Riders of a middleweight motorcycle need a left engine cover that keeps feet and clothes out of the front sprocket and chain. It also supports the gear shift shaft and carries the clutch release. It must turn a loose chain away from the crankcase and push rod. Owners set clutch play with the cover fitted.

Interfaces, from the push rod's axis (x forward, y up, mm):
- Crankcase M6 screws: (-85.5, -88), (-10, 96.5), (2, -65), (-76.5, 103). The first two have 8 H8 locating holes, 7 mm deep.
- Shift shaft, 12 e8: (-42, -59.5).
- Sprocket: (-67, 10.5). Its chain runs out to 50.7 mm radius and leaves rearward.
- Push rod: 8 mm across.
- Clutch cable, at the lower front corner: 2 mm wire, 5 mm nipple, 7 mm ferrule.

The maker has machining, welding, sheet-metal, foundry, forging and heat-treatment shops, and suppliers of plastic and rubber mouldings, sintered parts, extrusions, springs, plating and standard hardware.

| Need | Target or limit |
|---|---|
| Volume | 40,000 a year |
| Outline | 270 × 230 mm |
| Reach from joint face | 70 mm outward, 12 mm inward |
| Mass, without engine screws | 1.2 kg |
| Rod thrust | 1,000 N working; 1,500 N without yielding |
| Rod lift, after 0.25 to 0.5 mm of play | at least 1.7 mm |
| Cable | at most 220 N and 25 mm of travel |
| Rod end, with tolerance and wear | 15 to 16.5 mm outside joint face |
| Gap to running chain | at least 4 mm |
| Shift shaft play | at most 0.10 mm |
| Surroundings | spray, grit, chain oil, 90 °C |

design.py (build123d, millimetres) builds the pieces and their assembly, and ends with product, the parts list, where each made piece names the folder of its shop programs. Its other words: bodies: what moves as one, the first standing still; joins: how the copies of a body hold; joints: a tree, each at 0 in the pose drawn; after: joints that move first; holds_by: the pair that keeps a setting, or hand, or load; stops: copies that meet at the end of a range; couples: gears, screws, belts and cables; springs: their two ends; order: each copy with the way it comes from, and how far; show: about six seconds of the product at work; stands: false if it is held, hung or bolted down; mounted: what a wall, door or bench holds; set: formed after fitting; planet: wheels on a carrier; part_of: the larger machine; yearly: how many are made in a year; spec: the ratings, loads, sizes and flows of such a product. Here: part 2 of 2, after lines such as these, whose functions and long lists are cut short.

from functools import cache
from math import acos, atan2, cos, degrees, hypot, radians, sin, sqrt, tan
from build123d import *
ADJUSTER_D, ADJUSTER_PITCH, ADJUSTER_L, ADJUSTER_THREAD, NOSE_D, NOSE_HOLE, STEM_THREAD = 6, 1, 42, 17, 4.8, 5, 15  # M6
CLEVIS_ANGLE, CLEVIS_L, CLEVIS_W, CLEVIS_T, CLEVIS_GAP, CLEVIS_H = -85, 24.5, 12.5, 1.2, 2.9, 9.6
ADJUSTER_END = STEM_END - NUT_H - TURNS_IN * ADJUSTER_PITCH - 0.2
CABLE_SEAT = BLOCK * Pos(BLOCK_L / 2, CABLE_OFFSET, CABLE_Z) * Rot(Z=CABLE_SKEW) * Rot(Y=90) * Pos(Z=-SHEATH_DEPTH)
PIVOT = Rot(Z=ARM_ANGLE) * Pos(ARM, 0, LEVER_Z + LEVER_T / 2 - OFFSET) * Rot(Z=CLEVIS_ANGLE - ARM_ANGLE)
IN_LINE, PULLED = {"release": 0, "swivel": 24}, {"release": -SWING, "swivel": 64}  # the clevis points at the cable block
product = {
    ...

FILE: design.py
    "order": [
        {"put": ["Cover-1"]},
        {"put": ["Dowel-1", "Dowel-2", "Shaft seal-1"], "from": [0, 0, 1], "travel": 25},
        {"put": ["Ramp plate-1"], "from": [0, 0, 1], "travel": 45},
        {"group": "ball set", "steps": [{"put": ["Ball-1", "Ball-2", "Ball-3"]}, {"put": ["Cage-1"], "from": [0, 0, 1], "travel": 10}]},
        {"put": ["@ball set"], "from": [0, 0, 1], "travel": 40},
        {"put": ["Ramp plate-2"], "from": [0, 0, 1], "travel": 40},
        {"put": ["Grease seal-1"], "from": [0, 0, 1], "travel": 35},
        {"group": "arm", "steps": [{"put": ["Lever-1"]}, {"put": ["Release hub-1"], "from": [0, 0, -1], "travel": 20},
                                   {"put": ["Clevis-1"], "from": PIVOT.x_axis.direction, "travel": 30}, {"put": ["Clevis rivet-1"], "from": [0, 0, -1], "travel": 15}]},
        {"put": ["@arm"], "from": [0, 0, 1], "travel": 62},
        *[{"put": [copy], "from": [0, 0, -1], "travel": 30} for copy in ("Return spring-1", "Stop plate-1", "Circlip-1")],
        {"put": ["Adjuster-1"], "from": [0, 0, -1], "travel": 50},
        {"put": ["Locknut-1"], "from": [0, 0, -1], "travel": 15},
        {"put": ["Chain guide-1"], "from": [0, 0, 1], "travel": 30},
        {"put": [f"Spring lock washer-{n}" for n in (1, 2, 3)], "from": [0, 0, 1], "travel": 25},
        {"put": ["Guide screw-1", "Guide screw-2", "Guide screw-3"], "from": [0, 0, 1], "travel": 35},
        {"put": ["Access cap-1"], "from": [0, 0, -1], "travel": 20},
        {"put": ["Cap screw-1", "Cap screw-2"], "from": [0, 0, -1], "travel": 30},
    ],
    "show": [{"move": IN_LINE, "seconds": 0.8}, {"move": PULLED, "seconds": 1.4}, {"move": IN_LINE, "seconds": 1.1},
             {"move": PULLED, "seconds": 1.4}, {"move": {"release": 0, "swivel": 0}, "seconds": 1.3}],
    "spec": {"grams": 1000, "size": [245, 205, 72.5],
             "loads": [{"on": "Adjuster-1", "newtons": 1000, "way": [0, 0, -1], "at": [0, 0, ADJUSTER_END + ADJUSTER_L]},
                       {"on": "Cover-1", "newtons": 200, "way": -CABLE_SEAT.z_axis.direction, "at": CABLE_SEAT.position},
                       {"on": "Clevis-1", "newtons": 200, "way": PIVOT.x_axis.direction, "at": (PIVOT * Pos(CLEVIS_L - CLEVIS_T, 0)).position}]},
}
